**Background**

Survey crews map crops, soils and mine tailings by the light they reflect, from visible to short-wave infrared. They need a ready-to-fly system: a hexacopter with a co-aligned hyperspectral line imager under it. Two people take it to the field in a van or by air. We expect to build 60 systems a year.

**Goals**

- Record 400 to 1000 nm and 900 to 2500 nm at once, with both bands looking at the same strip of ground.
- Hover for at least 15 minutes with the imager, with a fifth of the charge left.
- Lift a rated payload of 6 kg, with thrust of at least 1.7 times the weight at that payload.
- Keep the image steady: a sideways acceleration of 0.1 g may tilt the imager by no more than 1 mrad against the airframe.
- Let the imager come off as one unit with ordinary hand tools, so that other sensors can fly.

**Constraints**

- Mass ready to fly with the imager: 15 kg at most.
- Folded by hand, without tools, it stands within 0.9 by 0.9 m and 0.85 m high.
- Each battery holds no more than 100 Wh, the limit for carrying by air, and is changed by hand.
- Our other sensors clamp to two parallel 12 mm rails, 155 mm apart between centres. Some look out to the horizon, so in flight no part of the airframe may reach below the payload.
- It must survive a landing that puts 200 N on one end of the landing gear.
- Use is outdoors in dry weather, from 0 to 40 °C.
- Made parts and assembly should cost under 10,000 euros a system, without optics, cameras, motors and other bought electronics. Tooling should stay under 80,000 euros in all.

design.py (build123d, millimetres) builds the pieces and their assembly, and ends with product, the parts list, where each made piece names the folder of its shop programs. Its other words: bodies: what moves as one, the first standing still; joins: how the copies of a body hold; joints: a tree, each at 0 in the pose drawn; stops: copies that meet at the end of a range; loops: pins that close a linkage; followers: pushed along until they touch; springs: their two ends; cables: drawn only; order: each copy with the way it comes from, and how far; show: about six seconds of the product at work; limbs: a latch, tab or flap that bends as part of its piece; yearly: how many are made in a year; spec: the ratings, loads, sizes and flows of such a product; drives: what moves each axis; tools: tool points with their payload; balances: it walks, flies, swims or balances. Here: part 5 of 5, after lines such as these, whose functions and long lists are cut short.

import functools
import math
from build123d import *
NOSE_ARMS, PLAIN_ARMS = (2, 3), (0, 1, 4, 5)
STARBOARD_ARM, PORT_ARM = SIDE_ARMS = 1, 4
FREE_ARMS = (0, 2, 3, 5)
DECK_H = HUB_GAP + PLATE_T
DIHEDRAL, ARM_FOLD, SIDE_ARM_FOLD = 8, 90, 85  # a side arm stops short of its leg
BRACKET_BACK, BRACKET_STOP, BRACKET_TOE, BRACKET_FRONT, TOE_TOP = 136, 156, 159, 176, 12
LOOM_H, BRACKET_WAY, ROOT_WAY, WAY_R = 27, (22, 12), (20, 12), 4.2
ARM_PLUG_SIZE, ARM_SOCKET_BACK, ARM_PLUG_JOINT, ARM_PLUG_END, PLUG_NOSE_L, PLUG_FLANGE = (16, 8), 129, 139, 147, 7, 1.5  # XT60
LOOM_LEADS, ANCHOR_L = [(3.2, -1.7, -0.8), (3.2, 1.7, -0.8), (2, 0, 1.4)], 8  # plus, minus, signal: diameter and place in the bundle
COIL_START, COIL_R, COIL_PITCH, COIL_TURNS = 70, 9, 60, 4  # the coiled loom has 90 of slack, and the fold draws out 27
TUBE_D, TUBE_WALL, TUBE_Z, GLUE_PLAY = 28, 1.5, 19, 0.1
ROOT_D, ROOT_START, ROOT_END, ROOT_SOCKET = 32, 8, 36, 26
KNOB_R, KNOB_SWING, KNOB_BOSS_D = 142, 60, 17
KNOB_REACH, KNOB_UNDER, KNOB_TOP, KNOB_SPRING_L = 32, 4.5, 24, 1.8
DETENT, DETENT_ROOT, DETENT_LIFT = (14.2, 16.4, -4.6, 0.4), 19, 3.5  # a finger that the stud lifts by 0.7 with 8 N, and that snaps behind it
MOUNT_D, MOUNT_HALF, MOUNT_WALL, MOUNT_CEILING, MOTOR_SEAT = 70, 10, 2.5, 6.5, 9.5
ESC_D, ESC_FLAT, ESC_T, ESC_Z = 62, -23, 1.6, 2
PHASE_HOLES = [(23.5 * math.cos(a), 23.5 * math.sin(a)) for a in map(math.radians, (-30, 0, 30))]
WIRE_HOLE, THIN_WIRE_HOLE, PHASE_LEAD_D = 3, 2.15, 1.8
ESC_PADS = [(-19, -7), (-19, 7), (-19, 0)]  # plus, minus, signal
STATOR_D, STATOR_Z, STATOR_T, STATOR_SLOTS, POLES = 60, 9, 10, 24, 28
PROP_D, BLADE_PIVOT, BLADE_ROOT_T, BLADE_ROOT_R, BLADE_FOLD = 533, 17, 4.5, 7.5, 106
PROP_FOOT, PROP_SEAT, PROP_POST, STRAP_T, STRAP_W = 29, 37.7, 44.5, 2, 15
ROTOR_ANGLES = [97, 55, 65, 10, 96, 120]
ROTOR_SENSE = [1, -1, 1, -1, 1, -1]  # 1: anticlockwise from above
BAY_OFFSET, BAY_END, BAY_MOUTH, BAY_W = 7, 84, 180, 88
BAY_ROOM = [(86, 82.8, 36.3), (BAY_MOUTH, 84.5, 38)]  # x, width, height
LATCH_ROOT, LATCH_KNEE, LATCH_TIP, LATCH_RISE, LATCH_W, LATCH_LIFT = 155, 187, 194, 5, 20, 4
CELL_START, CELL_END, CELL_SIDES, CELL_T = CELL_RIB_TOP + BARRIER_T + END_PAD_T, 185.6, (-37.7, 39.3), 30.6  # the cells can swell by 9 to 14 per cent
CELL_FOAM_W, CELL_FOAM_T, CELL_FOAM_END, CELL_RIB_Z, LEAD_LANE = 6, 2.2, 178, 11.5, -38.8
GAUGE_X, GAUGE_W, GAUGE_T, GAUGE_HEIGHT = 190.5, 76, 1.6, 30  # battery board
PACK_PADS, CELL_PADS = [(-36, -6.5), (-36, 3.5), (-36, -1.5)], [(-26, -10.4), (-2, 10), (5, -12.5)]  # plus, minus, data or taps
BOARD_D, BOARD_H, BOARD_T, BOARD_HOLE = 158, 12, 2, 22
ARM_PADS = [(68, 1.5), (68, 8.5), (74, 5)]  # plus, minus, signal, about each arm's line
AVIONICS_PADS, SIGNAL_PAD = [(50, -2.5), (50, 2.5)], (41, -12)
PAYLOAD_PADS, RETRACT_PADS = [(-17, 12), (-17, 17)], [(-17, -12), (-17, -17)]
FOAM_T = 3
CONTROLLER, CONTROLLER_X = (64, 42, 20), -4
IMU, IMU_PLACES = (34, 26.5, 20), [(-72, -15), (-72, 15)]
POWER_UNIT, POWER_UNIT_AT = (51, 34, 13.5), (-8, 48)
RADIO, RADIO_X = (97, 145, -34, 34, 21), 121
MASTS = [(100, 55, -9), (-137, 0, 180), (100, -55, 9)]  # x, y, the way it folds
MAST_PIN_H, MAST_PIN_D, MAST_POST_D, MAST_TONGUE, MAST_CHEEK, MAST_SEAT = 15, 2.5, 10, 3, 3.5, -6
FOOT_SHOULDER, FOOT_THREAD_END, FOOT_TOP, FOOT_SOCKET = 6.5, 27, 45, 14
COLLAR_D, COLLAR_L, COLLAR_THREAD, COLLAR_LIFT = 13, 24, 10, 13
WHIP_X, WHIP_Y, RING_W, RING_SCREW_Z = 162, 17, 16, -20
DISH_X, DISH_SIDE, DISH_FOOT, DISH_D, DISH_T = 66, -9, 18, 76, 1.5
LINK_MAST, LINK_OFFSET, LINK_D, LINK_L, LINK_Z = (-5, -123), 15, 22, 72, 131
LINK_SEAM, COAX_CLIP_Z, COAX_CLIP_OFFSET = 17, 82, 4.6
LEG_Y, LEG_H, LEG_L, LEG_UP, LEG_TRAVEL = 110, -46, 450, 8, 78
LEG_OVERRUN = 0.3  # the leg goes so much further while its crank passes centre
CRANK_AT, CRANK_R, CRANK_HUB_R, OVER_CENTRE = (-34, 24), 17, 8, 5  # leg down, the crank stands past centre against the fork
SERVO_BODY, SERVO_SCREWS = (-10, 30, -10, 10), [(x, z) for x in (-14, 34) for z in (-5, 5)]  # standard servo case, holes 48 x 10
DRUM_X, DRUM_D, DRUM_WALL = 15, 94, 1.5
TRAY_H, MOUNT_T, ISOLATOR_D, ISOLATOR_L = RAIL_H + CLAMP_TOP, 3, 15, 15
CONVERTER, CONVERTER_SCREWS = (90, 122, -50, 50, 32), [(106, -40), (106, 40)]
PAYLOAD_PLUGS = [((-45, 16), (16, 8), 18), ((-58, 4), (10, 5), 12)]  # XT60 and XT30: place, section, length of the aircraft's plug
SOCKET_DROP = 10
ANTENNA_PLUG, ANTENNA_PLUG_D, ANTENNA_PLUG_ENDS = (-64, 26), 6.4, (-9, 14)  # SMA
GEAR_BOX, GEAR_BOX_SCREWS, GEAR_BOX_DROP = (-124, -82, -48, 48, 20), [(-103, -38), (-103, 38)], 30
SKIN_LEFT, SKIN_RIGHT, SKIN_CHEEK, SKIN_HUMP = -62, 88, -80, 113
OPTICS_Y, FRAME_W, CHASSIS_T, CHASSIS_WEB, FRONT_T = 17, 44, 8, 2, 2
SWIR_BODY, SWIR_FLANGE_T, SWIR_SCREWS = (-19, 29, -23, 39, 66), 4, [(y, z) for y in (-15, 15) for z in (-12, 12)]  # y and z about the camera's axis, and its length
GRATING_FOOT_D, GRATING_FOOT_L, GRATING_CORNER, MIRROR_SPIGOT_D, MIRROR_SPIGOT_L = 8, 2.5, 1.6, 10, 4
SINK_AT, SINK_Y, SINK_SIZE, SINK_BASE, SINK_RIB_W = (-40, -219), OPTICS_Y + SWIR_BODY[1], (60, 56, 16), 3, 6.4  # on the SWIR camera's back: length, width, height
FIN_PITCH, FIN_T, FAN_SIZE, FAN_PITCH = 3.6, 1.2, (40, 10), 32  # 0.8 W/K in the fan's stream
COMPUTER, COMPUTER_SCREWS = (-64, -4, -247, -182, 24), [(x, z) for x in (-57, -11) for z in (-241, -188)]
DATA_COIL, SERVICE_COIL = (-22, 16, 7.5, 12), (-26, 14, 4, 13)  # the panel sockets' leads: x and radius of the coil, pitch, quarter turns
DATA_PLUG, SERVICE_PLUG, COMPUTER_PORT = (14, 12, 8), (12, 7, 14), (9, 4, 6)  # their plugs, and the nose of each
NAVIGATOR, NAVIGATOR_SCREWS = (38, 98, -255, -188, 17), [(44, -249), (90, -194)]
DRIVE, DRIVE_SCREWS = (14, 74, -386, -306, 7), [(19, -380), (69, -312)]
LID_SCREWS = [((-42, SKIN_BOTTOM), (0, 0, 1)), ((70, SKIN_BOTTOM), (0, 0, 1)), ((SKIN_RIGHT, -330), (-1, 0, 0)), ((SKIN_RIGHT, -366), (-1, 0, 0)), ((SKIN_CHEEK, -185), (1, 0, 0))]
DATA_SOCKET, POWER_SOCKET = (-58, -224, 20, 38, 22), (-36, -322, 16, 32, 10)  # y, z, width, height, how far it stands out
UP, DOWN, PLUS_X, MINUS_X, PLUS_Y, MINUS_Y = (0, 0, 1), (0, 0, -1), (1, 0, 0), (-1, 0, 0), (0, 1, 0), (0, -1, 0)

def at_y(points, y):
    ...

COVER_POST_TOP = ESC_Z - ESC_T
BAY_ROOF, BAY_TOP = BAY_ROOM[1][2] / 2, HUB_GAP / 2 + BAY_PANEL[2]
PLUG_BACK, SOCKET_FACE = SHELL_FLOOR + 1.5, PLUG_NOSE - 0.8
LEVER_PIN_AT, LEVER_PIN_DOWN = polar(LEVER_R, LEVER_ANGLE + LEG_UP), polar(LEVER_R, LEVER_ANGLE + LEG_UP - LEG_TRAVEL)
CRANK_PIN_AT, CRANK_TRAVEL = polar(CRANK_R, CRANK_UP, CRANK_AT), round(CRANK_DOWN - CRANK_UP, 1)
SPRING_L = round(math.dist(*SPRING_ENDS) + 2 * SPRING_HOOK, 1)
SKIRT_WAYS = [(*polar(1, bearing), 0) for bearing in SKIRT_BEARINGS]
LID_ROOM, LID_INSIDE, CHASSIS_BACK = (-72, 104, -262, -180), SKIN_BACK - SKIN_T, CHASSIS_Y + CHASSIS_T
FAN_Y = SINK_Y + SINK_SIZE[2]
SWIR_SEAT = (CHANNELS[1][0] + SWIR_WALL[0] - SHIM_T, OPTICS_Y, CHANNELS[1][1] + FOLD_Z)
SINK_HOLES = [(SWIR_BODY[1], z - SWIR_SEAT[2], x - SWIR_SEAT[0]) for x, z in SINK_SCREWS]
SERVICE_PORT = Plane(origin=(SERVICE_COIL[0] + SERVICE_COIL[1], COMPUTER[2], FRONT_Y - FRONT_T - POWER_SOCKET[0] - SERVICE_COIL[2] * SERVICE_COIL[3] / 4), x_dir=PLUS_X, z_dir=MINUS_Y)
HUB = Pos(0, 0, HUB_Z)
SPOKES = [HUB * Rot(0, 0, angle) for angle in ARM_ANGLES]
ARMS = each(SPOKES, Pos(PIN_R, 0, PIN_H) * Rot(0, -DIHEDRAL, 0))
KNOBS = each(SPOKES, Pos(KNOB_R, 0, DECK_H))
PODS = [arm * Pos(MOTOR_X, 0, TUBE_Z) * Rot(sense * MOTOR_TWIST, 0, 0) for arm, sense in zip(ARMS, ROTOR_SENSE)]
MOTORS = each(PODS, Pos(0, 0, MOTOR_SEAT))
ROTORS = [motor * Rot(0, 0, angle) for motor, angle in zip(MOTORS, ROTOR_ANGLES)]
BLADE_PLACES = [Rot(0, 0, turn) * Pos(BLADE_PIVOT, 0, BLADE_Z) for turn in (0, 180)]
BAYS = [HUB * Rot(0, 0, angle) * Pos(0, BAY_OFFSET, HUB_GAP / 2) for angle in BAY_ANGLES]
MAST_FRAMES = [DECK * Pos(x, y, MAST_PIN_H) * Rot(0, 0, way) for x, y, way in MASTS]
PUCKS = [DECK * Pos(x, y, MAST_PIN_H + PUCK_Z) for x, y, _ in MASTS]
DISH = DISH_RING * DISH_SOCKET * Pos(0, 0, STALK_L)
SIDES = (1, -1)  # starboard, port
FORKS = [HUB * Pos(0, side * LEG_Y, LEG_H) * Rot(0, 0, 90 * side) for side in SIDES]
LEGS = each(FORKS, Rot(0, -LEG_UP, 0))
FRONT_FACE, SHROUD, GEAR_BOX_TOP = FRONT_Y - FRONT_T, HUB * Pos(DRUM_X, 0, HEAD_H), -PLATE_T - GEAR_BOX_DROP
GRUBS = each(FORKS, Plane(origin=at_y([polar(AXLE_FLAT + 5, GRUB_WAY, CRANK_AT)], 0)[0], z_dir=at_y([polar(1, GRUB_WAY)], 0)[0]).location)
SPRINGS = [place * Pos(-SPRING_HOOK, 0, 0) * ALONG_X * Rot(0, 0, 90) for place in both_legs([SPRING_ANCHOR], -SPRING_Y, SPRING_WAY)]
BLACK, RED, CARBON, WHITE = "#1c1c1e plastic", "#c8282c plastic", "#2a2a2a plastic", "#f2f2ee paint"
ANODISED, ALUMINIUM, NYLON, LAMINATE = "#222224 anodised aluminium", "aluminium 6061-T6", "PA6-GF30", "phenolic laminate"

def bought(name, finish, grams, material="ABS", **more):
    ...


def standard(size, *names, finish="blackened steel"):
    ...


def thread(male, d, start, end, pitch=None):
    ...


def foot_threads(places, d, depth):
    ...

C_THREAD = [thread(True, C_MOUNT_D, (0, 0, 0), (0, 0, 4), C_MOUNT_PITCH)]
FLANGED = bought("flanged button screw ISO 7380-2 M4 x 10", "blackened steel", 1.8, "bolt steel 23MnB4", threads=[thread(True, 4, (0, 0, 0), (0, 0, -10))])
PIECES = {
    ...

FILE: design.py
    "VNIR filter": bought("order-sorting filter 22 x 1 with zero-order mask, 400 to 1000 nm", "clear", 1, "glass"),
    "Fold mirror": bought("flat mirror 22 x 25 x 5, protected gold", "#d8b850 paint", 6, "glass"),
    "Window": bought("coated silica window 48 x 2", "#2c3028 plastic", 9, "glass"),
    "VNIR lens": bought("C-mount lens 12 mm f/2.5, 400 to 1000 nm", ANODISED, 85, ALUMINIUM, threads=C_THREAD),
    "SWIR lens": bought("telecentric C-mount lens 25 mm f/2.5, 900 to 2500 nm", ANODISED, 230, ALUMINIUM, threads=C_THREAD),
    "VNIR camera": bought("CMOS camera, 640 x 480 pixels of 7.4 microns, 12 V 3 W", "#30507a paint", 90, ALUMINIUM),
    "SWIR camera": bought("MCT camera with Stirling cooler and cold order-sorting filter, 640 x 512 pixels of 15 microns, 12 V 14 W", "aluminium", 380, ALUMINIUM,
                          threads=[thread(False, 3, (x, y, z), (x - 6, y, z)) for x, y, z in SINK_HOLES]),
    "Computer": bought("embedded computer with frame grabber, 12 V 9 W", "#4a4a4e paint", 170, ALUMINIUM, threads=foot_threads(COMPUTER_SCREWS, 3, 8)),
    "Imager GNSS IMU": bought("GNSS and inertial unit, 12 V 3 W", "#b08a30 paint", 110, ALUMINIUM),
    "Data store": bought("solid-state disk 480 GB, 5 V 2 W", "#4a4a4e paint", 50, ALUMINIUM),
    "Fan": bought("fan 40 x 10, 12 V 1 W", BLACK, 14),
    "Data socket": bought("snap-in panel socket, twin Ethernet", BLACK, 18), "Service socket": bought("snap-in panel socket, twin USB", BLACK, 10),
    "Blanking plug": bought("snap-in blanking plug for a 6.4 hole", BLACK, 0.3),
    "Data plug": bought("right-angle Ethernet plug on a coiled lead, 330 long", BLACK, 4), "Service plug": bought("USB plug on a coiled lead, 350 long", BLACK, 3),
    "Knob washer": bought("wave spring washer 9 x 6, three turns, 2.8 free, 30 N at 1.8", "stainless steel", 0.15, "stainless spring steel 301"),
    "Blade spring washer": bought("wave spring washer 11 x 6.4, 1.5 free, 30 N/mm", "stainless steel", 0.15, "stainless spring steel 301"),
    "Bearing washer": bought("wave spring washer 10.4 x 8.2, 1.5 free, 20 N at 0.8", "stainless steel", 0.05, "stainless spring steel 301"),
    "Root grommet": bought("oval rubber cable sleeve 20 x 12, 19 long", "black rubber", 1.5, "rubber EPDM"),
    "Face screw": FLANGED, "Hump screw": FLANGED,
    **standard("BEARING 688", "Bearing outer ring", "Bearing inner ring", finish="steel"),
    **standard("ISO7380 M3x6", "Board screw", "Stay eye screw"), **standard("ISO7380 M3x12", "Port screw"),
    **standard("ISO7380 M3x8", "Cover screw", "Motor screw", "Standoff screw", "Stalk screw", "Converter screw", "Key screw", "Hood screw", "Front screw", "Computer screw"),
    **standard("ISO7380 M3x10", "Lower bracket screw", "Upper bracket screw", "Tray screw", "Ground plane screw"),
    **standard("ISO7380 M3x25", "GNSS IMU screw"), **standard("ISO7380 M3x14", "Chassis screw", "Mirror screw", "Data store screw"),
    **standard("ISO7380 M3x16", "Sleeve screw", "Stalk clamp screw", "Rail clamp screw", "Fan screw"), **standard("ISO7380 M3x20", "Sink screw"), **standard("ISO7380 M3x35", "Antenna screw"),
    **standard("ISO7380 M4x8", "Lower isolator screw", "Upper isolator screw", "Stay screw", "Servo screw"), **standard("ISO7380 M4x10", "Fork screw", "Post screw", "Payload screw"),
    **standard("ISO7380 M4x20", "Toe screw"), **standard("ISO7380 M4x40", "Tee bolt"), **standard("ISO10511 M4", "Tee nut"),
    **standard("ISO7380 M4x12", "Upper pillar screw", "Lower pillar screw"), **standard("ISO4762 M3x8", "Hub screw", "VNIR camera screw"), **standard("ISO4762 M3x10", "SWIR camera screw"),
    **standard("ISO4762 M3x6", "Blade screw"), **standard("ISO4762 M4x25", "Tee screw"), **standard("ISO4026 M4x5", "Crank screw"), **standard("ISO4026 M3x8", "Stud screw"), **standard("ISO4762 M4x80", "Hanger screw"),
    **standard("ISO10642 M2.5x8", "Radio screw", "Mast screw"), **standard("ISO10642 M3x8", "Retract controller screw"), **standard("ISO10642 M3x10", "Hump plate screw"), **standard("ISO10642 M4x12", "Head screw"),
    **standard("TAPPING 2.2x9.5", "Controller screw", "Lid screw"), **standard("TAPPING 2.2x6.5", "Collar screw", finish="stainless steel"),
    **standard("ISO10511 M3", "Sleeve nut", "Tray nut", "Ring nut", "Ground plane nut", "Port nut"),
    **standard("CLINCH M3", "Cover nut", finish="steel"),  # of the broaching kind, for laminate
    **standard("DIN6799 4", "Pin clip"), **standard("DIN6799 6", "Shaft clip", "Leg pin clip"),
    **standard("NYLON M6", "Blade washer", finish="white plastic"), **standard("ISO2338 2.5x8", "Mast pin", finish="steel"),
    **standard("ISO2338 3x4", "Tube pin", finish="steel"), **standard("ISO2338 3x10", "Optics dowel", finish="steel"),
}


def the(name, k=0, per=1):
    """The copies of a piece that belong to the k-th arm, battery, mast or leg."""
    return [f"{name}-{k * per + i + 1}" for i in range(per)]


def one(name, k=0):
    return f"{name}-{k + 1}"


def liveried(name, k):
    return one("Nose " + name.lower(), NOSE_ARMS.index(k)) if k in NOSE_ARMS else one(name, PLAIN_ARMS.index(k))


def blade_name(k, j):
    return one("Blade CCW" if ROTOR_SENSE[k] > 0 else "Blade CW", k // 2 * 2 + j)


def spot(frame, x=0, y=0, z=0):
    return [round(v, 3) for v in (frame * Pos(x, y, z)).position]


def heading(frame, way):
    return [round(v, 6) + 0 for v in ((frame * Pos(Vector(way).normalized())).position - frame.position)]


def hinge(name, on, moves, frame, axis, **more):
    return {"name": name, "type": "hinge", "on": on, "moves": moves, "at": spot(frame), "axis": heading(frame, axis), **more}


def put(names, frame=HUB, way=UP, travel=30, **more):
    return {"put": [names] if isinstance(names, str) else names, "from": heading(frame, way), "travel": travel, **more}


def group(name, first, *steps):
    return {"group": name, "steps": [{"put": [first]}, *steps]}


LEG_NAMES = ("starboard", "port")
LEGS_DOWN = {f"{name} retract": CRANK_TRAVEL for name in LEG_NAMES}
# Screws in metal without a lock nut are also set with thread locker, which the joins leave out
bodies, joins, joints, stops, loops, limbs, followers, springs, drives, order = {"frame": ["Lower plate-1"]}, [], [], [], [], [], [], [], [], []

# ---------------------------------------------------------------- arms, motors and propellers
for k, (arm, pod, motor, rotor) in enumerate(zip(ARMS, PODS, MOTORS, ROTORS)):
    n = k + 1
    root, tube_, mount, lens, cover = one("Arm root", k), one("Arm tube", k), liveried("Motor mount", k), liveried("Lamp lens", k), liveried("Mount cover", k)
    base, shaft, cap, ring = one("Motor base", k), one("Motor shaft", k), one("Bell cap", k), one("Flux ring", k)
    outer, inner, bushes = the("Bearing outer ring", k, 2), the("Bearing inner ring", k, 2), the("Hinge bush", k, 2)
    knob, controller, bracket, hood, beside_leg = one("Lock knob", k), one("Speed controller", k), one("Arm bracket", k), one("Plug hood", k), k in SIDE_ARMS
    buffer = one("Side fold buffer", SIDE_ARMS.index(k)) if beside_leg else one("Fold buffer", FREE_ARMS.index(k))
    bodies[f"arm {n}"] = [root, tube_, mount, lens, cover, base, *outer, *bushes, controller, *(one(name, k) for name in ("Lock stud", "Stud screw", "Root grommet", "Loom anchor", "Stator", "Tube pin", "Key screw")),
                          *the("Sleeve screw", k, 2), *the("Sleeve nut", k, 2), *the("Controller screw", k, 2), *the("Motor screw", k, 4)]
    bodies[f"bell {n}"] = [shaft, cap, ring, *inner, *(one(name, k) for name in ("Shaft clip", "Bearing washer", "Magnet ring", "Fan lid", "Blade hub", "Blade strap")),
                           *(copy for name in ("Hub screw", "Blade pin", "Blade washer", "Blade spring washer", "Blade screw") for copy in the(name, k, 2))]
    bodies[f"knob {n}"] = [knob]
    joins += [[root, tube_, "glue"], [mount, tube_, "clamp"], [lens, mount, "glue"], [one("Loom anchor", k), tube_, "glue"], [one("Stator", k), base, "glue"],
              [one("Root grommet", k), root, "press"], [one("Arm socket", k), bracket, "glue"], [one("Arm plug", k), hood, "glue"], [buffer, bracket, "glue"],
              [shaft, cap, "press"], [ring, cap, "glue"], [one("Magnet ring", k), ring, "glue"],
              *([b, root, "press"] for b in bushes), *([b, base, "press"] for b in outer), [one("Tube pin", k), root, "press"], *([pin, one("Blade hub", k), "press"] for pin in the("Blade pin", k, 2))]
    fold = SIDE_ARM_FOLD if beside_leg else ARM_FOLD
    # Arms are folded while the aircraft stands on its lowered skids, with the imager off the ground
    joints += [hinge(f"lock {n}", "frame", f"knob {n}", KNOBS[k], UP, range=[0, KNOB_SWING], holds_by=[one("Knob washer", k), knob]),
               hinge(f"arm fold {n}", "frame", f"arm {n}", arm, PLUS_Y, range=[0, fold], after={f"lock {n}": KNOB_SWING, f"rotor {n}": -ROTOR_ANGLES[k], **LEGS_DOWN}, lifted=True, holds_by=[knob, one("Lock stud", k)]),
               hinge(f"rotor {n}", f"arm {n}", f"bell {n}", motor, UP)]
    stops += [{"joint": f"arm fold {n}", "at": at, "between": [root, stop]} for at, stop in ((0, bracket), (fold, buffer))]
    stops += [{"joint": f"lock {n}", "at": at, "between": [knob, "Upper plate-1"]} for at in (0, KNOB_SWING)]
    x0, x1, y0, y1 = DETENT
    limbs += [{"name": f"detent {n}", "of": knob, "box": [[x0 - 0.4, y0 - 0.4, KNOB_UNDER - 0.4], [x1 + 1.9, y1 + 0.4, DETENT_ROOT]],
               "at": spot(KNOBS[k], (x0 + x1) / 2, (y0 + y1) / 2, DETENT_ROOT), "axis": heading(KNOBS[k], PLUS_Y), "range": [0, DETENT_LIFT]}]
    followers += [{"joint": f"detent {n}", "between": [f"detent {n}", one("Lock stud", k)], "toward": -1}]
    drives += [{"joint": f"rotor {n}", "by": [one("Stator", k), one("Magnet ring", k)], "rated": 0.8, "peak": 1.5, "speed": 4800 * 6}]
    for j, letter in enumerate("ab"):
        bodies[f"blade {n}{letter}"] = [blade_name(k, j)]
        joints += [hinge(f"blade fold {n}{letter}", f"bell {n}", f"blade {n}{letter}", rotor * BLADE_PLACES[j], UP, range=[-BLADE_FOLD, BLADE_FOLD],
                         holds_by=[one("Blade spring washer", 2 * k + j), blade_name(k, j)])]
    rings = []
    if beside_leg:
        w = int(k == PORT_ARM)
        bodies[f"arm {n}"] += [one(name, w) for name in ("Antenna clamp", "Radio antenna", "Antenna screw", "Ring nut")]
        joins += [[one("Antenna clamp", w), tube_, "clamp"]]
        rings = [put(one("Antenna clamp", w), arm, PLUS_X, 230), put(one("Radio antenna", w), arm, PLUS_Y), put(one("Antenna screw", w), arm, PLUS_Y, 40), put(one("Ring nut", w), arm, MINUS_Y, 20)]
    if k == PORT_ARM:
        bodies[f"arm {n}"] += ["Stalk clamp-1", "Stalk clamp screw-1", "Ring nut-3", "Antenna stalk-1", "Stalk screw-1", "Ground plane-1", "Imager antenna-1", *the("Ground plane screw", 0, 3), *the("Ground plane nut", 0, 3)]
        joins += [["Stalk clamp-1", tube_, "clamp"], ["Antenna stalk-1", "Stalk clamp-1", "glue"]]
        rings = [put("Stalk clamp-1", arm, PLUS_X, 320), put("Stalk clamp screw-1", arm, PLUS_Y), put("Ring nut-3", arm, MINUS_Y, 20), *rings]
    order += [
        group(f"bracket {n}", bracket, put(buffer, SPOKES[k], PLUS_X, 15)),
        group(f"plug {n}", hood, put(one("Arm plug", k), SPOKES[k], MINUS_X, 15)),
        group(f"blade hub {n}", one("Blade hub", k), put(the("Blade pin", k, 2), motor, DOWN, 20)),
        group(f"bell {n}", cap, put(shaft, motor, UP, 40), put(ring, motor, DOWN, 35), put(one("Magnet ring", k), motor, DOWN, 35)),
        group(f"motor {n}", base, put([outer[0], inner[0]], motor, DOWN, 10), put([outer[1], inner[1]], motor, UP, 10), put(one("Stator", k), motor, UP, 20),
              put(one("Bearing washer", k), motor, UP, 10), put(f"@bell {n}", motor, UP, 30), put(one("Shaft clip", k), motor, MINUS_X, 45)),
        group(f"pod {n}", mount, put(f"@motor {n}", pod, UP, 20), put(the("Motor screw", k, 4), pod, DOWN, 40), put(controller, pod, DOWN, 30),
              put(lens, pod, DOWN, 20), put(cover, pod, DOWN, 30), put(the("Controller screw", k, 2), pod, DOWN, 35)),
        group(f"arm {n}", root, put(bushes[0], arm, MINUS_Y, 20), put(bushes[1], arm, PLUS_Y, 20), put(one("Lock stud", k), arm, UP, 15), put(one("Stud screw", k), arm, PLUS_Y, 15),
              put(one("Root grommet", k), arm, PLUS_X, 50), put(tube_, arm, PLUS_X, 30), put(one("Tube pin", k), arm, UP, 10), put(one("Loom anchor", k), arm, PLUS_X, 15), *rings,
              put(f"@pod {n}", arm, PLUS_X, 35), put(one("Key screw", k), pod, UP, 15), put(the("Sleeve screw", k, 2), pod, MINUS_Y, 35), put(the("Sleeve nut", k, 2), pod, PLUS_Y, 20))]

# ---------------------------------------------------------------- batteries
for k, bay in enumerate(BAYS):
    n, holder, shell, cap, board = k + 1, one("Battery bay", k), one("Battery shell", k), one("Battery cap", k), one("Battery board", k)
    cells, foams, pads, barriers, tape = one("Cell pack", k), the("Cell foam", k, 2), the("Cell end pad", k, 2), the("Cell barrier", k, 2), one("Board pad", k)
    bodies[f"battery {n}"] = [shell, cap, board, *foams, *pads, *barriers, tape, *(one(name, k) for name in ("Cell pack", "Battery plug", "Gauge lens", "Battery key"))]
    joins += [[cap, shell, "weld"], [barriers[0], shell, "glue"], [one("Battery plug", k), shell, "glue"], [one("Gauge lens", k), cap, "glue"], [one("Battery key", k), board, "solder"],
              [one("Battery socket", k), "Distribution board-1", "solder"], *([foam, cells, "glue"] for foam in foams + pads),
              *([*pair, "glue"] for pair in zip(barriers, pads)), [tape, barriers[1], "glue"], [board, tape, "glue"]]
    limbs += [{"name": f"latch {n}", "of": holder, "box": [[LATCH_ROOT, -LATCH_W / 2 - 0.5, BAY_ROOM[0][2] / 2], [LATCH_TIP + 1, LATCH_W / 2 + 0.5, BAY_TOP + LATCH_RISE + 1]],
               "at": spot(bay, LATCH_ROOT, 0, (BAY_ROOF + BAY_TOP) / 2), "axis": heading(bay, MINUS_Y), "range": [0, LATCH_LIFT]}]
    joints += [{**hinge(f"battery slide {n}", "frame", f"battery {n}", bay, PLUS_X), "type": "slide", "range": [0, BAY_MOUTH - BAY_END + 12], "comes_out": True,
                "after": {f"latch {n}": LATCH_LIFT}, "holds_by": [holder, cap]}]
    stops += [{"joint": f"battery slide {n}", "at": 0, "between": [cap, holder]}]
    order += [group(f"gauge {k + 1}", board, put(one("Battery key", k), bay, PLUS_X, 10)),
              group(f"cap {k + 1}", cap, put(one("Gauge lens", k), bay, MINUS_X, 25)),
              group(f"cells {k + 1}", cells, put(foams[0], bay, UP, 10), put(foams[1], bay, DOWN, 10), *(put(piece, bay, MINUS_X, 10) for piece in (pads[0], barriers[0])),
                    *(put(piece, bay, PLUS_X, 10) for piece in (pads[1], barriers[1], tape, f"@gauge {k + 1}"))),
              group(f"battery {k + 1}", shell, put(one("Battery plug", k), bay, PLUS_X, 110), put(f"@cells {k + 1}", bay, PLUS_X, 100), put(f"@cap {k + 1}", bay, PLUS_X, 25))]

# ---------------------------------------------------------------- GNSS masts
for k, frame in enumerate(MAST_FRAMES):
    n, foot, rod, plate = k + 1, one("Mast foot", k), one("Mast rod", k), one("Puck plate", k)
    bodies[f"mast {n}"], bodies[f"collar {n}"] = [foot, rod, plate, one("GNSS puck", k)], [one("Mast collar", k)]
    joins += [[one("Mast pin", k), one("Mast base", k), "press"], [rod, foot, "glue"], [plate, rod, "glue"], [one("GNSS puck", k), plate, "glue"]]
    joints += [hinge(f"mast fold {n}", "frame", f"mast {n}", frame, PLUS_Y, range=[0, 90], after={f"mast collar {n}": 360 * COLLAR_LIFT}, holds_by=[one("Mast collar", k), one("Mast base", k)]),
               {**hinge(f"mast collar {n}", f"mast {n}", f"collar {n}", frame, UP), "type": "screw", "pitch": 1, "range": [0, 360 * (FOOT_THREAD_END - MAST_SEAT + 2)], "comes_out": True}]
    stops += [{"joint": f"mast fold {n}", "at": at, "between": [foot, one("Mast base", k)]} for at in (0, 90)]
    order += [group(f"mast {n}", one("Mast base", k), put(foot, frame, UP, 15), put(one("Mast pin", k), frame, PLUS_Y, 25), put(one("Mast collar", k), frame, UP, 55)),
              group(f"puck {n}", plate, put(rod, frame, DOWN, 15), put(one("GNSS puck", k), frame, UP, 10))]

# ---------------------------------------------------------------- legs
retracts = []
for k, (name, fork, leg) in enumerate(zip(LEG_NAMES, FORKS, LEGS)):
    root, strut, tee, crank_, bushes = one("Leg root", k), one("Leg strut", k), one("Skid tee", k), one("Crank", k), the("Leg bush", k, 2)
    holder, axle, links, pins, eyes, journals = one("Leg fork", k), one("Crank axle", k), the("Leg link", k, 2), the("Link pin", k, 2), the("Link bush", k, 2), the("Axle bush", k, 2)
    bodies[f"{name} leg"] = [root, strut, tee, *bushes, eyes[1], one("Tube pin", 6 + k), *the("Skid cap", k, 2), *(one(piece, k) for piece in ("Spring pin", "Leg band", "Tee screw", "Thumb nut", "Tee bolt", "Tee nut", "Skid"))]
    bodies[f"{name} crank"] = [crank_, axle, eyes[0], one("Crank screw", k), one("Servo output", k)]
    bodies[f"{name} link"] = [*links, *pins]
    joins += [[strut, root, "glue"], [one("Leg band", k), strut, "glue"], [tee, strut, "clamp"], [one("Skid", k), tee, "glue"], [one("Spring pin", k), root, "press"], [one("Spring anchor", k), holder, "press"],
              [eyes[0], crank_, "press"], *([b, root, "press"] for b in (*bushes, eyes[1], one("Tube pin", 6 + k))), *([b, holder, "press"] for b in journals),
              *([pin, link, "press"] for pin in pins for link in links), *([c, one("Skid", k), "press"] for c in the("Skid cap", k, 2))]
    joints += [hinge(f"{name} leg", "frame", f"{name} leg", fork, PLUS_Y, range=[0, LEG_TRAVEL + LEG_OVERRUN], lifted=True),
               hinge(f"{name} retract", "frame", f"{name} crank", fork * Pos(at_y([CRANK_AT], 0)[0]), MINUS_Y, range=[0, CRANK_TRAVEL], lifted=True),
               hinge(f"{name} link", f"{name} crank", f"{name} link", fork * Pos(at_y([CRANK_PIN_AT], 0)[0]), PLUS_Y)]
    loops += [{"between": [f"{name} link", f"{name} leg"], "at": spot(fork, LEVER_PIN_AT[0], 0, LEVER_PIN_AT[1]), "axis": heading(fork, PLUS_Y)}]
    stops += [{"joint": f"{name} retract", "at": CRANK_TRAVEL, "between": [crank_, holder]}]
    springs += [{"copy": one("Leg spring", k), "from": ["frame", spot(SPRINGS[k])], "to": [f"{name} leg", spot(SPRINGS[k], z=SPRING_L)]}]
    drives += [{"joint": f"{name} retract", "by": [one("Servo case", k), one("Servo output", k)], "rated": 1.2, "peak": 3.4, "speed": 35}]
    order += [
        group(f"{name} skid", tee, put(one("Skid", k), leg, PLUS_Y, 320), put(one("Skid cap", 2 * k), leg, PLUS_Y, 35), put(one("Skid cap", 2 * k + 1), leg, MINUS_Y, 35)),
        group(f"{name} crank", crank_, put(eyes[0], fork, MINUS_Y, 15)),
        group(f"{name} leg", root, put(bushes[0], leg, MINUS_Y, 20), put([bushes[1], eyes[1]], leg, PLUS_Y, 20), put(one("Spring pin", k), HUB, MINUS_X, 15), put(f"@{name} crank", fork, MINUS_X, 20),
              put(pins, fork, PLUS_Y, 25), put(links[0], fork, MINUS_Y, 15), put(links[1], fork, PLUS_Y, 15), put(strut, leg, PLUS_X, 30), put(one("Tube pin", 6 + k), leg, UP, 10),
              put(one("Leg band", k), leg, PLUS_X, 230), put(f"@{name} skid", leg, PLUS_X, 35), put(one("Tee bolt", k), leg, PLUS_Y, 45), put(one("Tee nut", k), leg, MINUS_Y, 20),
              put(one("Tee screw", k), leg, MINUS_Y, 40), put(one("Thumb nut", k), leg, PLUS_Y, 20)),
        group(f"{name} fork", holder, put(one("Spring anchor", k), HUB, MINUS_X, 15), put(journals[0], fork, MINUS_Y, 10), put(journals[1], fork, PLUS_Y, 10))]
    retracts += [put(f"@{name} fork", HUB, DOWN, 20), put(the("Fork screw", k, 3), travel=55), put(one("Toe screw", k), HUB, DOWN, 25), put(f"@{name} leg", HUB, DOWN, 55),
                 put(one("Leg pin", k), fork, MINUS_Y, 45), put(one("Leg pin clip", k), fork, UP, 15), put(axle, HUB, PLUS_X, 45), put(one("Crank screw", k), GRUBS[k], UP, 15),
                 put(the("Servo spacer", k, 4), HUB, PLUS_X, 15), put([one("Servo case", k), one("Servo output", k)], HUB, PLUS_X, 20), put(the("Servo screw", k, 4), HUB, PLUS_X, 35),
                 put(one("Leg spring", k), HUB, MINUS_X, 15)]

# ---------------------------------------------------------------- hub, avionics and imager
joins += [*([nut, "Upper plate-1", "press"] for nut in the("Cover nut", 0, 4)),
          ["Controller damper-1", "Upper plate-1", "glue"], ["Flight controller-1", "Controller damper-1", "glue"], ["Power module pad-1", "Upper plate-1", "glue"], ["Power module-1", "Power module pad-1", "glue"],
          *([one("IMU damper", k), other, "glue"] for k in (0, 1) for other in ("IMU tray-1", one("IMU", k))),
          ["Link clip-1", "Antenna stalk-2", "glue"], ["Link antenna-1", "Link clip-1", "glue"],
          *(join for name in ("Payload", "Trigger") for join in ([f"{name} socket-1", "Mount plate-1", "glue"], [f"{name} plug-1", f"{name} socket-1", "press"])),
          ["Stay-1", "Stay foot-1", "glue"], ["Stay bush-1", "Stay eye-1", "glue"], ["Stay-1", "Stay bush-1", "press"], ["Shroud-1", "Head plate-1", "glue"],
          ["Data plug-1", "Computer-1", "press"], ["Service plug-1", "Computer-1", "press"], ["VNIR filter-1", "Spectrometer frame-1", "glue"], ["Fold mirror-1", "SWIR spectrometer frame-1", "glue"],
          ["Antenna plug-1", "Mount plate-1", "glue"], ["Coax clip-1", "Antenna stalk-2", "clamp"], *([dowel, "Chassis plate-1", "press"] for dowel in the("Optics dowel", 0, 8)),
          *([one("Rail hanger", k), one("Rail", k // 2), "glue"] for k in range(4)),
          *([one("Rail clamp", k), one("Rail", k // 2), "clamp"] for k in range(4)), *([fitting, "Imager cover-1", "snap"] for fitting in ("Data socket-1", "Service socket-1", "Blanking plug-1")),
          *([window_, "Port plate-1", "glue"] for window_ in the("Window", 0, 2))]
CAMERA_STEPS = [[put("VNIR filter-1", HUB, DOWN), put("Focus shim-1", HUB, DOWN, 10), put("VNIR camera-1", HUB, DOWN, 25), put(the("VNIR camera screw", 0, 2), HUB, DOWN, 120)],
                [put("Fold mirror-1", HUB, MINUS_Y, 40), put("SWIR focus shim-1", HUB, MINUS_X, 10), put("SWIR camera-1", HUB, MINUS_X, 15), put(the("SWIR camera screw", 0, 4), HUB, MINUS_X, 80)]]
for k, (band, housing) in enumerate((("VNIR", "Spectrometer frame-1"), ("SWIR", "SWIR spectrometer frame-1"))):
    joins += [[f"{band} grating-1", one("Grating post", k), "glue"], [f"{band} slit-1", housing, "glue"]]
    order += [group(band, housing, put(one("Mirror", k), path=[[0, 0, -MIRROR_SPIGOT_L - 1], [0, -50, 0]]), put(the("Mirror screw", k, 3)), put(f"{band} slit-1", HUB, DOWN),
                    *CAMERA_STEPS[k], put(f"{band} lens-1", HUB, DOWN, 120)),
              group(f"{band} post", one("Grating post", k), put(f"{band} grating-1", travel=10))]
order += [
    group("eye", "Stay eye-1", put("Stay bush-1", travel=15)), group("stay", "Stay foot-1", put("Stay-1", HUB, DOWN, 30)),
    group("head", "Head plate-1", put(the("Pillar", 0, 4), travel=10), put(the("Lower pillar screw", 0, 4), HUB, DOWN, 20)),
    group("front", "Front plate-1", put("Computer-1", HUB, MINUS_Y, 10), put(the("Computer screw", 0, 4), HUB, PLUS_Y, 15), put([*the("Face post", 0, 3), "Brow post-1"], HUB, MINUS_Y, 10), put(the("Post screw", 0, 4), HUB, PLUS_Y, 15),
          put("@eye", HUB, MINUS_Y, 10), put(the("Stay eye screw", 0, 2), HUB, PLUS_Y, 15)),
    group("port", "Port plate-1", put(the("Window", 0, 2), HUB, DOWN, 10)),
    group("cover", "Imager cover-1", put("@port", HUB, DOWN, 10), put(the("Port screw", 0, 2), HUB, DOWN, 15), put(the("Port nut", 0, 2), path=[[0, 0, 10], [0, 100, 0]]),
          put(["Data socket-1", "Service socket-1", "Blanking plug-1"], HUB, MINUS_X, 35)),
    group("shroud", "Shroud-1", put("Shroud collar-1", HUB, DOWN, 25), *(put(one("Collar screw", k), HUB, way, 10) for k, way in enumerate(SKIRT_WAYS))),
    group("imager", "Chassis plate-1", put(the("Optics dowel", 0, 8), HUB, MINUS_Y, 10), put(["@VNIR"], HUB, MINUS_Y, 10), put(["@SWIR"], HUB, MINUS_Y, 50), put("@VNIR post", HUB, MINUS_Y, 50), put("@SWIR post", HUB, MINUS_Y, 50),
          put("Brace-1", HUB, MINUS_Y, 50), put(the("Chassis screw", 0, 9), HUB, PLUS_Y, 20), put(["Data store-1", "Imager GNSS IMU-1", "Heat sink-1"], HUB, PLUS_Y, 10),
          put([*the("Data store screw", 0, 2), *the("GNSS IMU screw", 0, 2), *the("Sink screw", 0, 2)], HUB, PLUS_Y, 30), put("Fan-1", HUB, PLUS_Y, 10), put(the("Fan screw", 0, 2), HUB, PLUS_Y, 20),
          put("Hump plate-1", HUB, PLUS_X, 10), put(the("Hump plate screw", 0, 2), HUB, PLUS_X, 15),
          put("@front", HUB, MINUS_Y, 10), put(the("Front screw", 0, 9), HUB, MINUS_Y, 90), put("@head", travel=15), put(the("Head screw", 0, 3), travel=135), put("@shroud", travel=125),
          put("Data plug-1", HUB, MINUS_Y, 60), put("Service plug-1", path=[[0, 0, -COMPUTER_PORT[2] - 1], [0, -70, 0]]),
          put("@cover", HUB, MINUS_Y, 160), put(the("Face screw", 0, 4), HUB, MINUS_Y, 45), put(the("Hump screw", 0, 4), HUB, PLUS_X, 15), put("Back lid-1", HUB, PLUS_Y, 50),
          *(put(one("Lid screw", k), HUB, -Vector(way), 40) for k, (_, way) in enumerate(LID_SCREWS))),
    *(group(f"rail {k + 1}", one("Rail", k), put(one("Rail clamp", 2 * k), HUB, MINUS_X, 110), put(one("Rail clamp", 2 * k + 1), HUB, PLUS_X, 80), put(the("Rail clamp screw", k, 2), HUB, DOWN, 20),
            put(one("Rail hanger", 2 * k), HUB, PLUS_X), put(one("Rail hanger", 2 * k + 1), HUB, MINUS_X)) for k in (0, 1)),
    group("payload", "Mount plate-1", put([*the("Isolator", 0, 4), "Antenna plug-1"], travel=15), put(the("Lower isolator screw", 0, 4), HUB, DOWN, 15),
          put(["Payload socket-1", "Trigger socket-1"], travel=20), put("Payload converter-1", HUB, DOWN, 10), put("@stay", HUB, DOWN, 10), put([*the("Converter screw", 0, 2), *the("Stay screw", 0, 4)]),
          put("Floating plate-1"), put(the("Upper isolator screw", 0, 4)), put("@imager", HUB, DOWN, 260), put(the("Upper pillar screw", 0, 4), travel=50)),
    group("board", "Distribution board-1", put(the("Battery socket", 0, 6), travel=10)),
    group("retract controller", "Retract controller-1", put(the("Retract controller spacer", 0, 2), travel=10)),
    group("deck", "Upper plate-1", put(the("Cover nut", 0, 4), HUB, DOWN, 10), put(["Controller damper-1", "Power module pad-1", "IMU tray-1"], travel=10), put(the("Tray screw", 0, 2), travel=15), put(the("Tray nut", 0, 2), HUB, DOWN, 10),
          put(the("IMU damper", 0, 2), travel=10), put(["Flight controller-1", "Power module-1", *the("IMU", 0, 2)], travel=10), *(put(f"@mast {n}") for n in (1, 2, 3)), put(the("Mast screw", 0, 6), HUB, DOWN, 15),
          put("Antenna stalk-2"), put("Stalk screw-2", HUB, DOWN, 15)),
    {"put": ["Lower plate-1"]}, *(put(f"@bracket {k + 1}", travel=10) for k in range(6)), put(the("Lower bracket screw", 0, 12), HUB, DOWN, 15),
    put(the("Board standoff", 0, 6), travel=45), put(the("Standoff screw", 0, 6), HUB, DOWN, 15), *retracts,
    put("Radio-1", HUB, DOWN, 10), put(the("Radio screw", 0, 2), travel=55), put("@retract controller", HUB, DOWN, 10), put(the("Retract controller screw", 0, 2), travel=55),
    put("@board", travel=35), put(the("Board screw", 0, 6), travel=40)]
for k, spoke in enumerate(SPOKES):
    order += [put(one("Arm socket", k), spoke, MINUS_X, 25), put(f"@plug {k + 1}", spoke, PLUS_X, 50), put(the("Hood screw", k, 2), spoke, PLUS_X, 30),
              put(f"@arm {k + 1}", spoke, PLUS_X, 40), put(one("Hinge pin", k), spoke, PLUS_Y, 45), put(one("Pin clip", k), spoke, UP, 40)]
order += [put(the("Battery bay", 0, 6), travel=60), put("@deck", travel=60), put(the("Upper bracket screw", 0, 12)), put("Top cover-1", travel=80), put(the("Cover screw", 0, 4), travel=60),
          put(the("Lock knob", 0, 6)), put(the("Knob washer", 0, 6)), put(the("Knob screw", 0, 6), travel=40), *(put(f"@puck {n}") for n in (1, 2, 3)), put("Coax clip-1", travel=100), put("Link clip-1", travel=50), put("Link antenna-1", travel=50),
          group("dish", "Antenna stalk-1", put("Ground plane-1", travel=10), put("Stalk screw-1", travel=15), put("Imager antenna-1", travel=10), put(the("Ground plane screw", 0, 3), HUB, DOWN, 15), put(the("Ground plane nut", 0, 3), travel=20)),
          put("@dish"), put("@rail 1", HUB, DOWN, 80), put("@rail 2", HUB, DOWN, 80), put(the("Hanger screw", 0, 4), HUB, DOWN, 90), put("@payload", HUB, DOWN, 80), put(the("Payload screw", 0, 4), HUB, DOWN, 20),
          put(["Payload plug-1", "Trigger plug-1"], HUB, DOWN, 20)]
for k, rotor in enumerate(ROTORS):
    order += [put(one("Fan lid", k), rotor, UP, 10), put(f"@blade hub {k + 1}", rotor, UP, 10), put(the("Hub screw", k, 2), rotor, UP, 20), put(the("Blade washer", k, 2), rotor, UP, 15),
              put([blade_name(k, 0), blade_name(k, 1)], rotor, UP, 25), put(the("Blade spring washer", k, 2), rotor, UP, 10), put(one("Blade strap", k), rotor, UP, 10), put(the("Blade screw", k, 2), rotor, UP, 20)]
order += [put(f"@battery {k + 1}", bay, PLUS_X, 125) for k, bay in enumerate(BAYS)]

# ---------------------------------------------------------------- cables, mostly
RED_LEAD, BLACK_LEAD, SIGNAL_LEAD = "#c0281e plastic", "black rubber", "#8a8a8e plastic"
POLES_OF = (RED_LEAD, BLACK_LEAD)


def lead(d, finish, *runs, radius=None):
    """A cable through the corners of its runs, each (body, frame, corner, ...); the corners are bent round."""
    owners, corners = zip(*((body, (frame * Pos(*corner)).position) for body, frame, *some in runs for corner in some))
    legs = [b - a for a, b in zip(corners, corners[1:])]
    ways = [leg.normalized() for leg in legs]
    halves = [0, *(math.radians(a.get_angle(b)) / 2 for a, b in zip(ways, ways[1:])), 0]
    fits = [leg.length / (math.tan(a) + math.tan(b) + 1e-9) for leg, a, b in zip(legs, halves, halves[1:])]
    through = [(owners[0], corners[0], ways[0])]
    for k in range(1, len(legs)):
        r, before, after = min(max(radius or 4 * d, 3 / halves[k]), 0.98 * fits[k - 1], 0.98 * fits[k]), ways[k - 1], ways[k]
        middle = (corners[k] + (after - before).normalized() * r * (1 / math.cos(halves[k]) - 1), before + after)
        bend = [(corners[k] - before * r * math.tan(halves[k]), before), middle, (corners[k] + after * r * math.tan(halves[k]), after)]
        through += [(owners[k], *station) for station in (bend if halves[k] > 0.4 else bend[::2])]
    through.append((owners[-1], corners[-1], ways[-1]))
    return {"d": d, "finish": finish, "through": [[body, [round(v, 2) for v in point], [round(v, 3) for v in way.normalized()]] for body, point, way in through]}


def hub_lead(d, finish, *corners, radius=None):
    return lead(d, finish, ("frame", HUB, *corners), radius=radius)


def coiled(before, after, body, arm, bearing):
    """Two leads, joined by the retractile coil in an arm's tube."""
    stations = [arm * Pos(COIL_START + COIL_PITCH * k / 4, 0, TUBE_Z) * Rot(bearing + 90 * k, 0, 0) for k in range(4 * COIL_TURNS + 1)]
    turns = [[body, spot(station, z=COIL_R), heading(station, (COIL_PITCH, -2 * math.pi * COIL_R, 0))] for station in stations]
    return {**before, "through": before["through"] + turns + after["through"]}


def panel_lead(d, socket, coil, *rest):
    """From a socket in the cover, through a retractile coil that lies along y, to its plug."""
    (y, z, *_), (x, r, pitch, quarters) = socket, coil
    stations = [HUB * Pos(x, y + pitch * k / 4, z + r) * Rot(0, -90 * k, 0) for k in range(quarters + 1)]
    turns = [["frame", spot(station, z=-r), heading(station, (2 * math.pi * r, pitch * (0 < k < quarters), 0))] for k, station in enumerate(stations)]
    start, ends = ["frame", spot(HUB, SKIN_LEFT + 9, y, z), list(PLUS_X)], [["frame", spot(HUB, *point), list(UP)] for point in rest]
    return {"d": d, "finish": BLACK_LEAD, "through": [start, *turns, *ends]}


# Rails
#   22.2 V, 39 A peak: each cell pack, through its 50 A fuse link and the switch and shunt of its battery board, to its plug (insulated copper strips 6 x 0.6, red and black).
#     The strips run flat down the shell's side, 4 apart, with the data lead between them. All are soldered in the board's slots from the front, before the cap goes on.
#     The key wakes the controller, which boots the cell monitor.
#     Packs in series have different grounds, so the grey data lead, by which one key switches all packs, is coupled through a capacitor.
#   44.4 V, 117 A peak: three pairs of packs in series on the distribution board, and from there through a 30 A fuse to each arm plug.
#   18 V, 2 x 3 A: two step-down converters on the distribution board, each behind a 3 A fuse, for the payload plug and the retract controller (red and black).
#   12 V, 4 A: payload converter, for the imager's computer (red and black, down the shroud), which feeds all else in the imager.
#   9 V, 5 A: power module, behind a 3 A fuse, for the flight controller, which feeds IMUs, pucks and radio through their bus leads.
#   8.4 V, 5 A: retract controller, for the two servos.
# Loads and inputs
#   Each rotor, 19 A peak from the packs and 21 A in a phase: its speed controller's three half bridges, by the winding's three tails; the controller by red, black and grey from its arm plug.
#     The tails are left 40 long, threaded through mount and board, soldered in view from the open underside, and trimmed.
#     A shunt under the bridges limits the current and trips on a stall; a thermistor and a divider watch heat and supply.
#   Arm lamps: on the speed controllers. Rotor position is read from the phases; there are no encoders, brakes or wired stop button.
#   Each retract servo: retract controller, by red, black and orange; its command comes from the flight controller.
#   Two IMUs, three pucks, radio, trigger plug, distribution board: one bus lead each from the flight controller. Three antennas: coax to the radio.
#   Two cameras, cooler, GNSS IMU, data store, fan, two sockets: one lead each from the computer. Imager antenna: coax, through the antenna plug, to the GNSS IMU.
#     The leads of the two sockets are coiled: they are plugged on and off the computer while the cover stands 160 forward.
#   The payload comes off by four screws and three plugs, which stay on the aircraft's leads; their sockets are fixed in the mount plate.
cables = []
BOARD_TOP, DECK_RUN, UNDER_RUN = BOARD_H + BOARD_T, DECK_H + 3, -7
for k, (spoke, arm, pod) in enumerate(zip(SPOKES, ARMS, PODS)):
    body = f"arm {k + 1}"
    for n, ((d, y, z), finish, board_pad, (pad_x, pad_y)) in enumerate(zip(LOOM_LEADS, (*POLES_OF, SIGNAL_LEAD), ARM_PADS, ESC_PADS)):
        hinge_run = lead(d, finish, ("frame", spoke, (ARM_PLUG_END, y, LOOM_H + z), (BRACKET_STOP, y, LOOM_H + z)), (body, arm, (0, y, TUBE_Z + z), (ROOT_END, y, TUBE_Z + z)))
        pod_run = lead(d, finish, (body, pod, (-66, y, z), (-47, y, z), (-31, pad_y, COVER_POST_TOP - d / 2), (pad_x, pad_y, COVER_POST_TOP - d / 2)), radius=20)
        cables += [lead(d, finish, ("frame", spoke, (*board_pad, BOARD_TOP), (*board_pad, LOOM_H + z), (101, 8 + y, LOOM_H + z), (120, y, LOOM_H + z), (ARM_SOCKET_BACK, y, LOOM_H + z)), radius=10),
                   coiled(hinge_run, pod_run, body, arm, 120 * (n + 1))]
    cables += [lead(PHASE_LEAD_D, "copper", (body, pod, (x, y, ESC_Z), (x, y, MOTOR_SEAT + STATOR_Z - 2.5))) for x, y in PHASE_HOLES]
for k, bay in enumerate(BAYS):
    on_plug = PLUG_BACK + 0.8
    for finish, (y, z), cell_pad, pole in zip((*POLES_OF, SIGNAL_LEAD), PACK_PADS, CELL_PADS, (-9, 9, -1)):
        cables += [lead(1, finish, (f"battery {k + 1}", bay, (GAUGE_X, y, z), (GAUGE_X - 1.4, y, z), (GAUGE_X - 4.4, LEAD_LANE, z), (on_plug, LEAD_LANE, z), (on_plug, pole - 8, z), (PLUG_BACK + 0.5, pole, min(z, 2))), radius=3.4),
                   lead(1, finish, (f"battery {k + 1}", bay, (CELL_END, *cell_pad), (GAUGE_X, *cell_pad)))]

FC_FRONT, FC_REAR, FC_SIDE, FC_H = CONTROLLER_X - CONTROLLER[0] / 2, CONTROLLER_X + CONTROLLER[0] / 2, CONTROLLER[1] / 2, DECK_H + FOAM_T + CONTROLLER[2] / 2
MODULE_FRONT, MODULE_REAR = (POWER_UNIT_AT[0] + side * POWER_UNIT[0] / 2 for side in (-1, 1))
((PLUG_X, PLUG_Y), _, PLUG_L), ((TRIGGER_X, TRIGGER_Y), _, TRIGGER_L) = PAYLOAD_PLUGS
MOUNT_TOP = TRAY_H + MOUNT_T
SOCKET_TOP, SOCKET_MOUTH, TRAY_RUN, NAVIGATOR_Y = MOUNT_TOP + PLUG_FLANGE, MOUNT_TOP - SOCKET_DROP, MOUNT_TOP + 9, CHASSIS_BACK + NAVIGATOR[4] / 2
for n, finish in enumerate(POLES_OF):
    apart = 3.6 * (2 * n - 1)
    cables += [
        hub_lead(2, finish, (*AVIONICS_PADS[n], BOARD_TOP), (*AVIONICS_PADS[n], 68 - 4 * n), (38 - 4 * n, 48 - 4 * n, 54), (MODULE_REAR, 48 - 4 * n, 54)),
        hub_lead(2.5, finish, (*PAYLOAD_PADS[n], BOARD_H), (*PAYLOAD_PADS[n], -10), (-44, 2 + 4 * n, -22 - 4 * n), (-54 - 4 * n, apart / 2 - 16, -36), (-54 - 4 * n, apart / 2 - 16, -105 + 6 * n),
                 (PLUG_X, PLUG_Y + apart, -105 + 6 * n), (PLUG_X, PLUG_Y + apart, SOCKET_MOUTH - PLUG_L)),
        hub_lead(2, finish, (*RETRACT_PADS[n], BOARD_H), (*RETRACT_PADS[n], -13), (-52, -26 - 4 * n, -15), (-70, -26 - 4 * n, -40), (GEAR_BOX[1], -26 - 4 * n, -40)),
        hub_lead(2.5, finish, (PLUG_X, PLUG_Y + apart, SOCKET_TOP), (PLUG_X, PLUG_Y + apart, TRAY_RUN), (79, PLUG_Y + apart, TRAY_RUN), (79, PLUG_Y + apart, -66), (CONVERTER[0], PLUG_Y + apart, -66)),
        hub_lead(2.5, finish, (CONVERTER[0], apart / 2 - 3, -66), (79, apart / 2 - 3, -66), (79, apart / 2 - 3, TRAY_RUN), (-11, apart / 2 - 3, TRAY_RUN), (-11, apart / 2 - 3, -80),
                 (-11, apart / 2 - 11, -140), (-11, apart / 2 - 11, COMPUTER[3]))]
cables += [
    hub_lead(2.5, BLACK_LEAD, (MODULE_FRONT, 42, 53), (-47, 42, 53), (-47, 14, 55), (FC_FRONT, 14, 55)),
    hub_lead(3.5, SIGNAL_LEAD, (*SIGNAL_PAD, BOARD_TOP), (*SIGNAL_PAD, FC_H), (FC_REAR, SIGNAL_PAD[1], FC_H)),
    *(hub_lead(3, BLACK_LEAD, (FC_FRONT, y / 2, 61), (x + IMU[0] / 2, y / 2, 61)) for x, y in IMU_PLACES),
    hub_lead(3, BLACK_LEAD, (2, -FC_SIDE, FC_H), (2, -47, FC_H), (2, -47, 30), (3, -4, 30), (3, -4, -13), (RADIO[0], -4, -13)),
    hub_lead(2, BLACK_LEAD, (-6, -FC_SIDE, FC_H), (-6, -44, FC_H), (-6, -44, 30), (-4, -4, 30), (-4, -4, -19), (-62, -6, -19), (-70, -12, -40), (GEAR_BOX[1], -12, -40)),
    hub_lead(2, BLACK_LEAD, (-12, -FC_SIDE, FC_H), (-12, -44, FC_H), (-12, -44, 34), (-5, 3, 34), (-5, 3, -14), (-40, 0, -13), (-62, -16, -19), (-62, -16, -90), (TRIGGER_X, TRIGGER_Y, -90), (TRIGGER_X, TRIGGER_Y, SOCKET_MOUTH - TRIGGER_L)),
    hub_lead(2, BLACK_LEAD, (TRIGGER_X, TRIGGER_Y, SOCKET_TOP), (TRIGGER_X, TRIGGER_Y, TRAY_RUN), (-19, TRIGGER_Y, TRAY_RUN), (-19, TRIGGER_Y, -80), (-19, -11, -140), (-19, -11, COMPUTER[3])),
    hub_lead(1.8, BLACK_LEAD, (LINK_MAST[0] + LINK_OFFSET, LINK_MAST[1], DECK_H + LINK_Z - 4.5), (LINK_MAST[0] + LINK_OFFSET, LINK_MAST[1], DECK_H + LINK_Z - 14),
             *((LINK_MAST[0] + COAX_CLIP_OFFSET, LINK_MAST[1], DECK_H + COAX_CLIP_Z + z) for z in (10, -10)), (14, LINK_MAST[1], DECK_RUN), (14, -46, DECK_RUN), (14, -46, 34), (4, 4, 34), (4, 4, -8), (RADIO[0], 8, -8))]
PUCK_RUNS = [[(FC_REAR, 17, 50), (38, 26, 48), (60, 38, DECK_RUN), (84, 49, DECK_RUN)], [(-26, -FC_SIDE, 51), (-30, -33, 50), (-60, -33, DECK_RUN), (-132, -33, DECK_RUN)],
             [(FC_REAR, -17, 50), (38, -26, 48), (60, -38, DECK_RUN), (84, -49, DECK_RUN)]]
for k, (puck, run) in enumerate(zip(PUCKS, PUCK_RUNS)):
    inboard = -math.copysign(1, MASTS[k][0])
    cables += [lead(2.5, BLACK_LEAD, ("frame", HUB, *run), (f"mast {k + 1}", puck, (4.2 * inboard, 0, -80), (4.2 * inboard, 0, -34), (16 * inboard, 0, -12), (16 * inboard, 0, 0)))]

for side, k in zip(SIDES, SIDE_ARMS):
    servo_end, servo_h = side * (LEG_Y + CRANK_AT[0] + SERVO_BODY[0]), LEG_H + CRANK_AT[1]
    cables += [
        *(hub_lead(1.4, finish, (-100, side * GEAR_BOX[3], z - 40), (-100, side * 60, z - 38), (-64, side * 60, z + servo_h), (-36, side * 46, z + servo_h),
                  (58, side * 46, z + servo_h), (58, servo_end, z + servo_h), radius=7)
          for finish, z in (("#e0803a plastic", 1.6), (RED_LEAD, 0), (BLACK_LEAD, -1.6))),
        lead(1.8, BLACK_LEAD, ("frame", HUB, (RADIO[0], side * 24, UNDER_RUN), (72, side * 28, UNDER_RUN)), ("frame", SPOKES[k], (58, 48, UNDER_RUN), (140, 48, UNDER_RUN), (184, 24, UNDER_RUN)),
             (f"arm {k + 1}", ARMS[k], (44, 18.2, TUBE_Z), (80, 18.2, TUBE_Z), (92, 15.1, TUBE_Z), (126, 15.1, TUBE_Z), (140, WHIP_Y + 4, -5), (WHIP_X - 9, WHIP_Y + 4, -5)))]
cables += [
    lead(1.8, BLACK_LEAD, (f"arm {PORT_ARM + 1}", DISH, (0, 2 - DISH_D / 2, 3), (0, -45, 3), (0, -45, -13), (0, -3.6, -24), (0, -3.6, -140)), (f"arm {PORT_ARM + 1}", ARMS[PORT_ARM], (54, -22, 36), (36, -21, 14)),
         ("frame", SPOKES[PORT_ARM], (184, -24, UNDER_RUN), (140, -44, UNDER_RUN), (70, -44, UNDER_RUN)), ("frame", HUB, (-44, -24, -10), (-56, 30, -10), (*ANTENNA_PLUG, -22), (*ANTENNA_PLUG, MOUNT_TOP + ANTENNA_PLUG_ENDS[1]))),
    hub_lead(1.8, BLACK_LEAD, (*ANTENNA_PLUG, MOUNT_TOP + ANTENNA_PLUG_ENDS[0]), (*ANTENNA_PLUG, -86), (-104, 26, -118), (-112, -4, -100), (-66, -28, -76), (-66, -28, TRAY_RUN - 3),
             (-46, -25, TRAY_RUN - 3), (-15, -9, TRAY_RUN - 3), (-15, -8, -70), (-14, 8, -140), (-14, 8, -184), (-14, 50, -180), (4, NAVIGATOR_Y, -185), (20, NAVIGATOR_Y, -196), (NAVIGATOR[0], NAVIGATOR_Y, -196), radius=9),
    hub_lead(3, BLACK_LEAD, (COMPUTER[0], -20, -212), (-74, -20, -212), (-74, -20, -171), (-62, 8, -173), (-36, 30, -180), (-30, NAVIGATOR_Y, -182), (-6, NAVIGATOR_Y, -186), (8, NAVIGATOR_Y, -206), (NAVIGATOR[0], NAVIGATOR_Y, -206), radius=9),
    hub_lead(3, BLACK_LEAD, (-50, -13, COMPUTER[2]), (-50, -13, -386), (-50, OPTICS_Y - 13.5, -386)),
    hub_lead(3.5, BLACK_LEAD, (COMPUTER[0], -13, -202), (-75, -13, -202), (-75, -13, -177), (-68, 18, -176), (-68, 18, SWIR_SEAT[2] + SWIR_BODY[3])),
    hub_lead(3, BLACK_LEAD, (-58, -20, COMPUTER[2]), (-58, -20, -260), (-68, -6, -260), (-68, 54, -260), (30, 54, -280), (30, CHASSIS_BACK + 3.5, DRIVE[3])),
    hub_lead(2, RED_LEAD, (COMPUTER[0], -26, -224), (-70, -26, -224), (-70, -26, -186), (-69, 0, -184), (-50, 14, -184.5), (-50, 52, -184.5), (-50, FAN_Y + 5, -189), (-50, FAN_Y + 5, SINK_AT[1] + FAN_SIZE[0] / 2), radius=6),
    panel_lead(3.5, DATA_SOCKET, DATA_COIL),
    panel_lead(3, POWER_SOCKET, SERVICE_COIL, (SERVICE_PORT.origin.X, FRONT_FACE - SERVICE_PORT.origin.Z, COMPUTER[2] - SERVICE_PLUG[2]))]


def rotors_at(turns):
    """Each hub stands across its arm, so that the blades can fold along it."""
    return {f"rotor {k + 1}": 360 * turns * sense + 90 - angle for k, (sense, angle) in enumerate(zip(ROTOR_SENSE, ROTOR_ANGLES))}


def at_rest(moves):
    return dict.fromkeys(moves, 0)


UNLOCKED = {**{f"lock {k + 1}": KNOB_SWING for k in range(6)}, **{f"mast collar {k + 1}": 360 * COLLAR_LIFT for k in range(3)},
            **{f"blade fold {k + 1}{letter}": angle for k in range(6) for letter, angle in (("a", 75), ("b", -75))}}
FOLDED = {**{f"arm fold {k + 1}": SIDE_ARM_FOLD if k in SIDE_ARMS else ARM_FOLD for k in range(6)}, **{f"mast fold {k + 1}": 90 for k in range(3)}}
SHOW = [
    {"move": rotors_at(4), "light": True, "seconds": 1.3, "steady": True}, {"move": {**rotors_at(8), **LEGS_DOWN}, "seconds": 1.4, "steady": True},
    {"move": UNLOCKED, "seconds": 0.5}, {"move": FOLDED, "seconds": 0.9}, {"move": at_rest(FOLDED), "seconds": 0.9}, {"move": at_rest(UNLOCKED), "seconds": 0.5},
    {"move": {**rotors_at(12), **at_rest(LEGS_DOWN)}, "seconds": 1.4, "steady": True}]

product = {
    "name": "Hexacopter with co-aligned hyperspectral imager", "yearly": 60, "pieces": PIECES,
    "bodies": bodies, "joins": joins, "joints": joints, "stops": stops, "loops": loops, "limbs": limbs, "followers": followers, "springs": springs, "drives": drives, "cables": cables, "order": order,
    "tools": [{"on": "Mount plate-1", "at": spot(HUB, DRUM_X, 0, TRAY_H), "payload_kg": 6}],  # the aircraft's rating, of which the imager already takes a part
    "balances": True, "show": SHOW,
    "spec": {"grams": 13600, "volts": 44.4,  # 9.6 kg of aircraft and packs, 4 kg of imager and mount
             "loads": [{"on": "Blade hub-1", "newtons": 50, "way": heading(MOTORS[0], UP), "at": spot(MOTORS[0], z=PROP_SEAT)}]},  # a rotor's greatest thrust
}
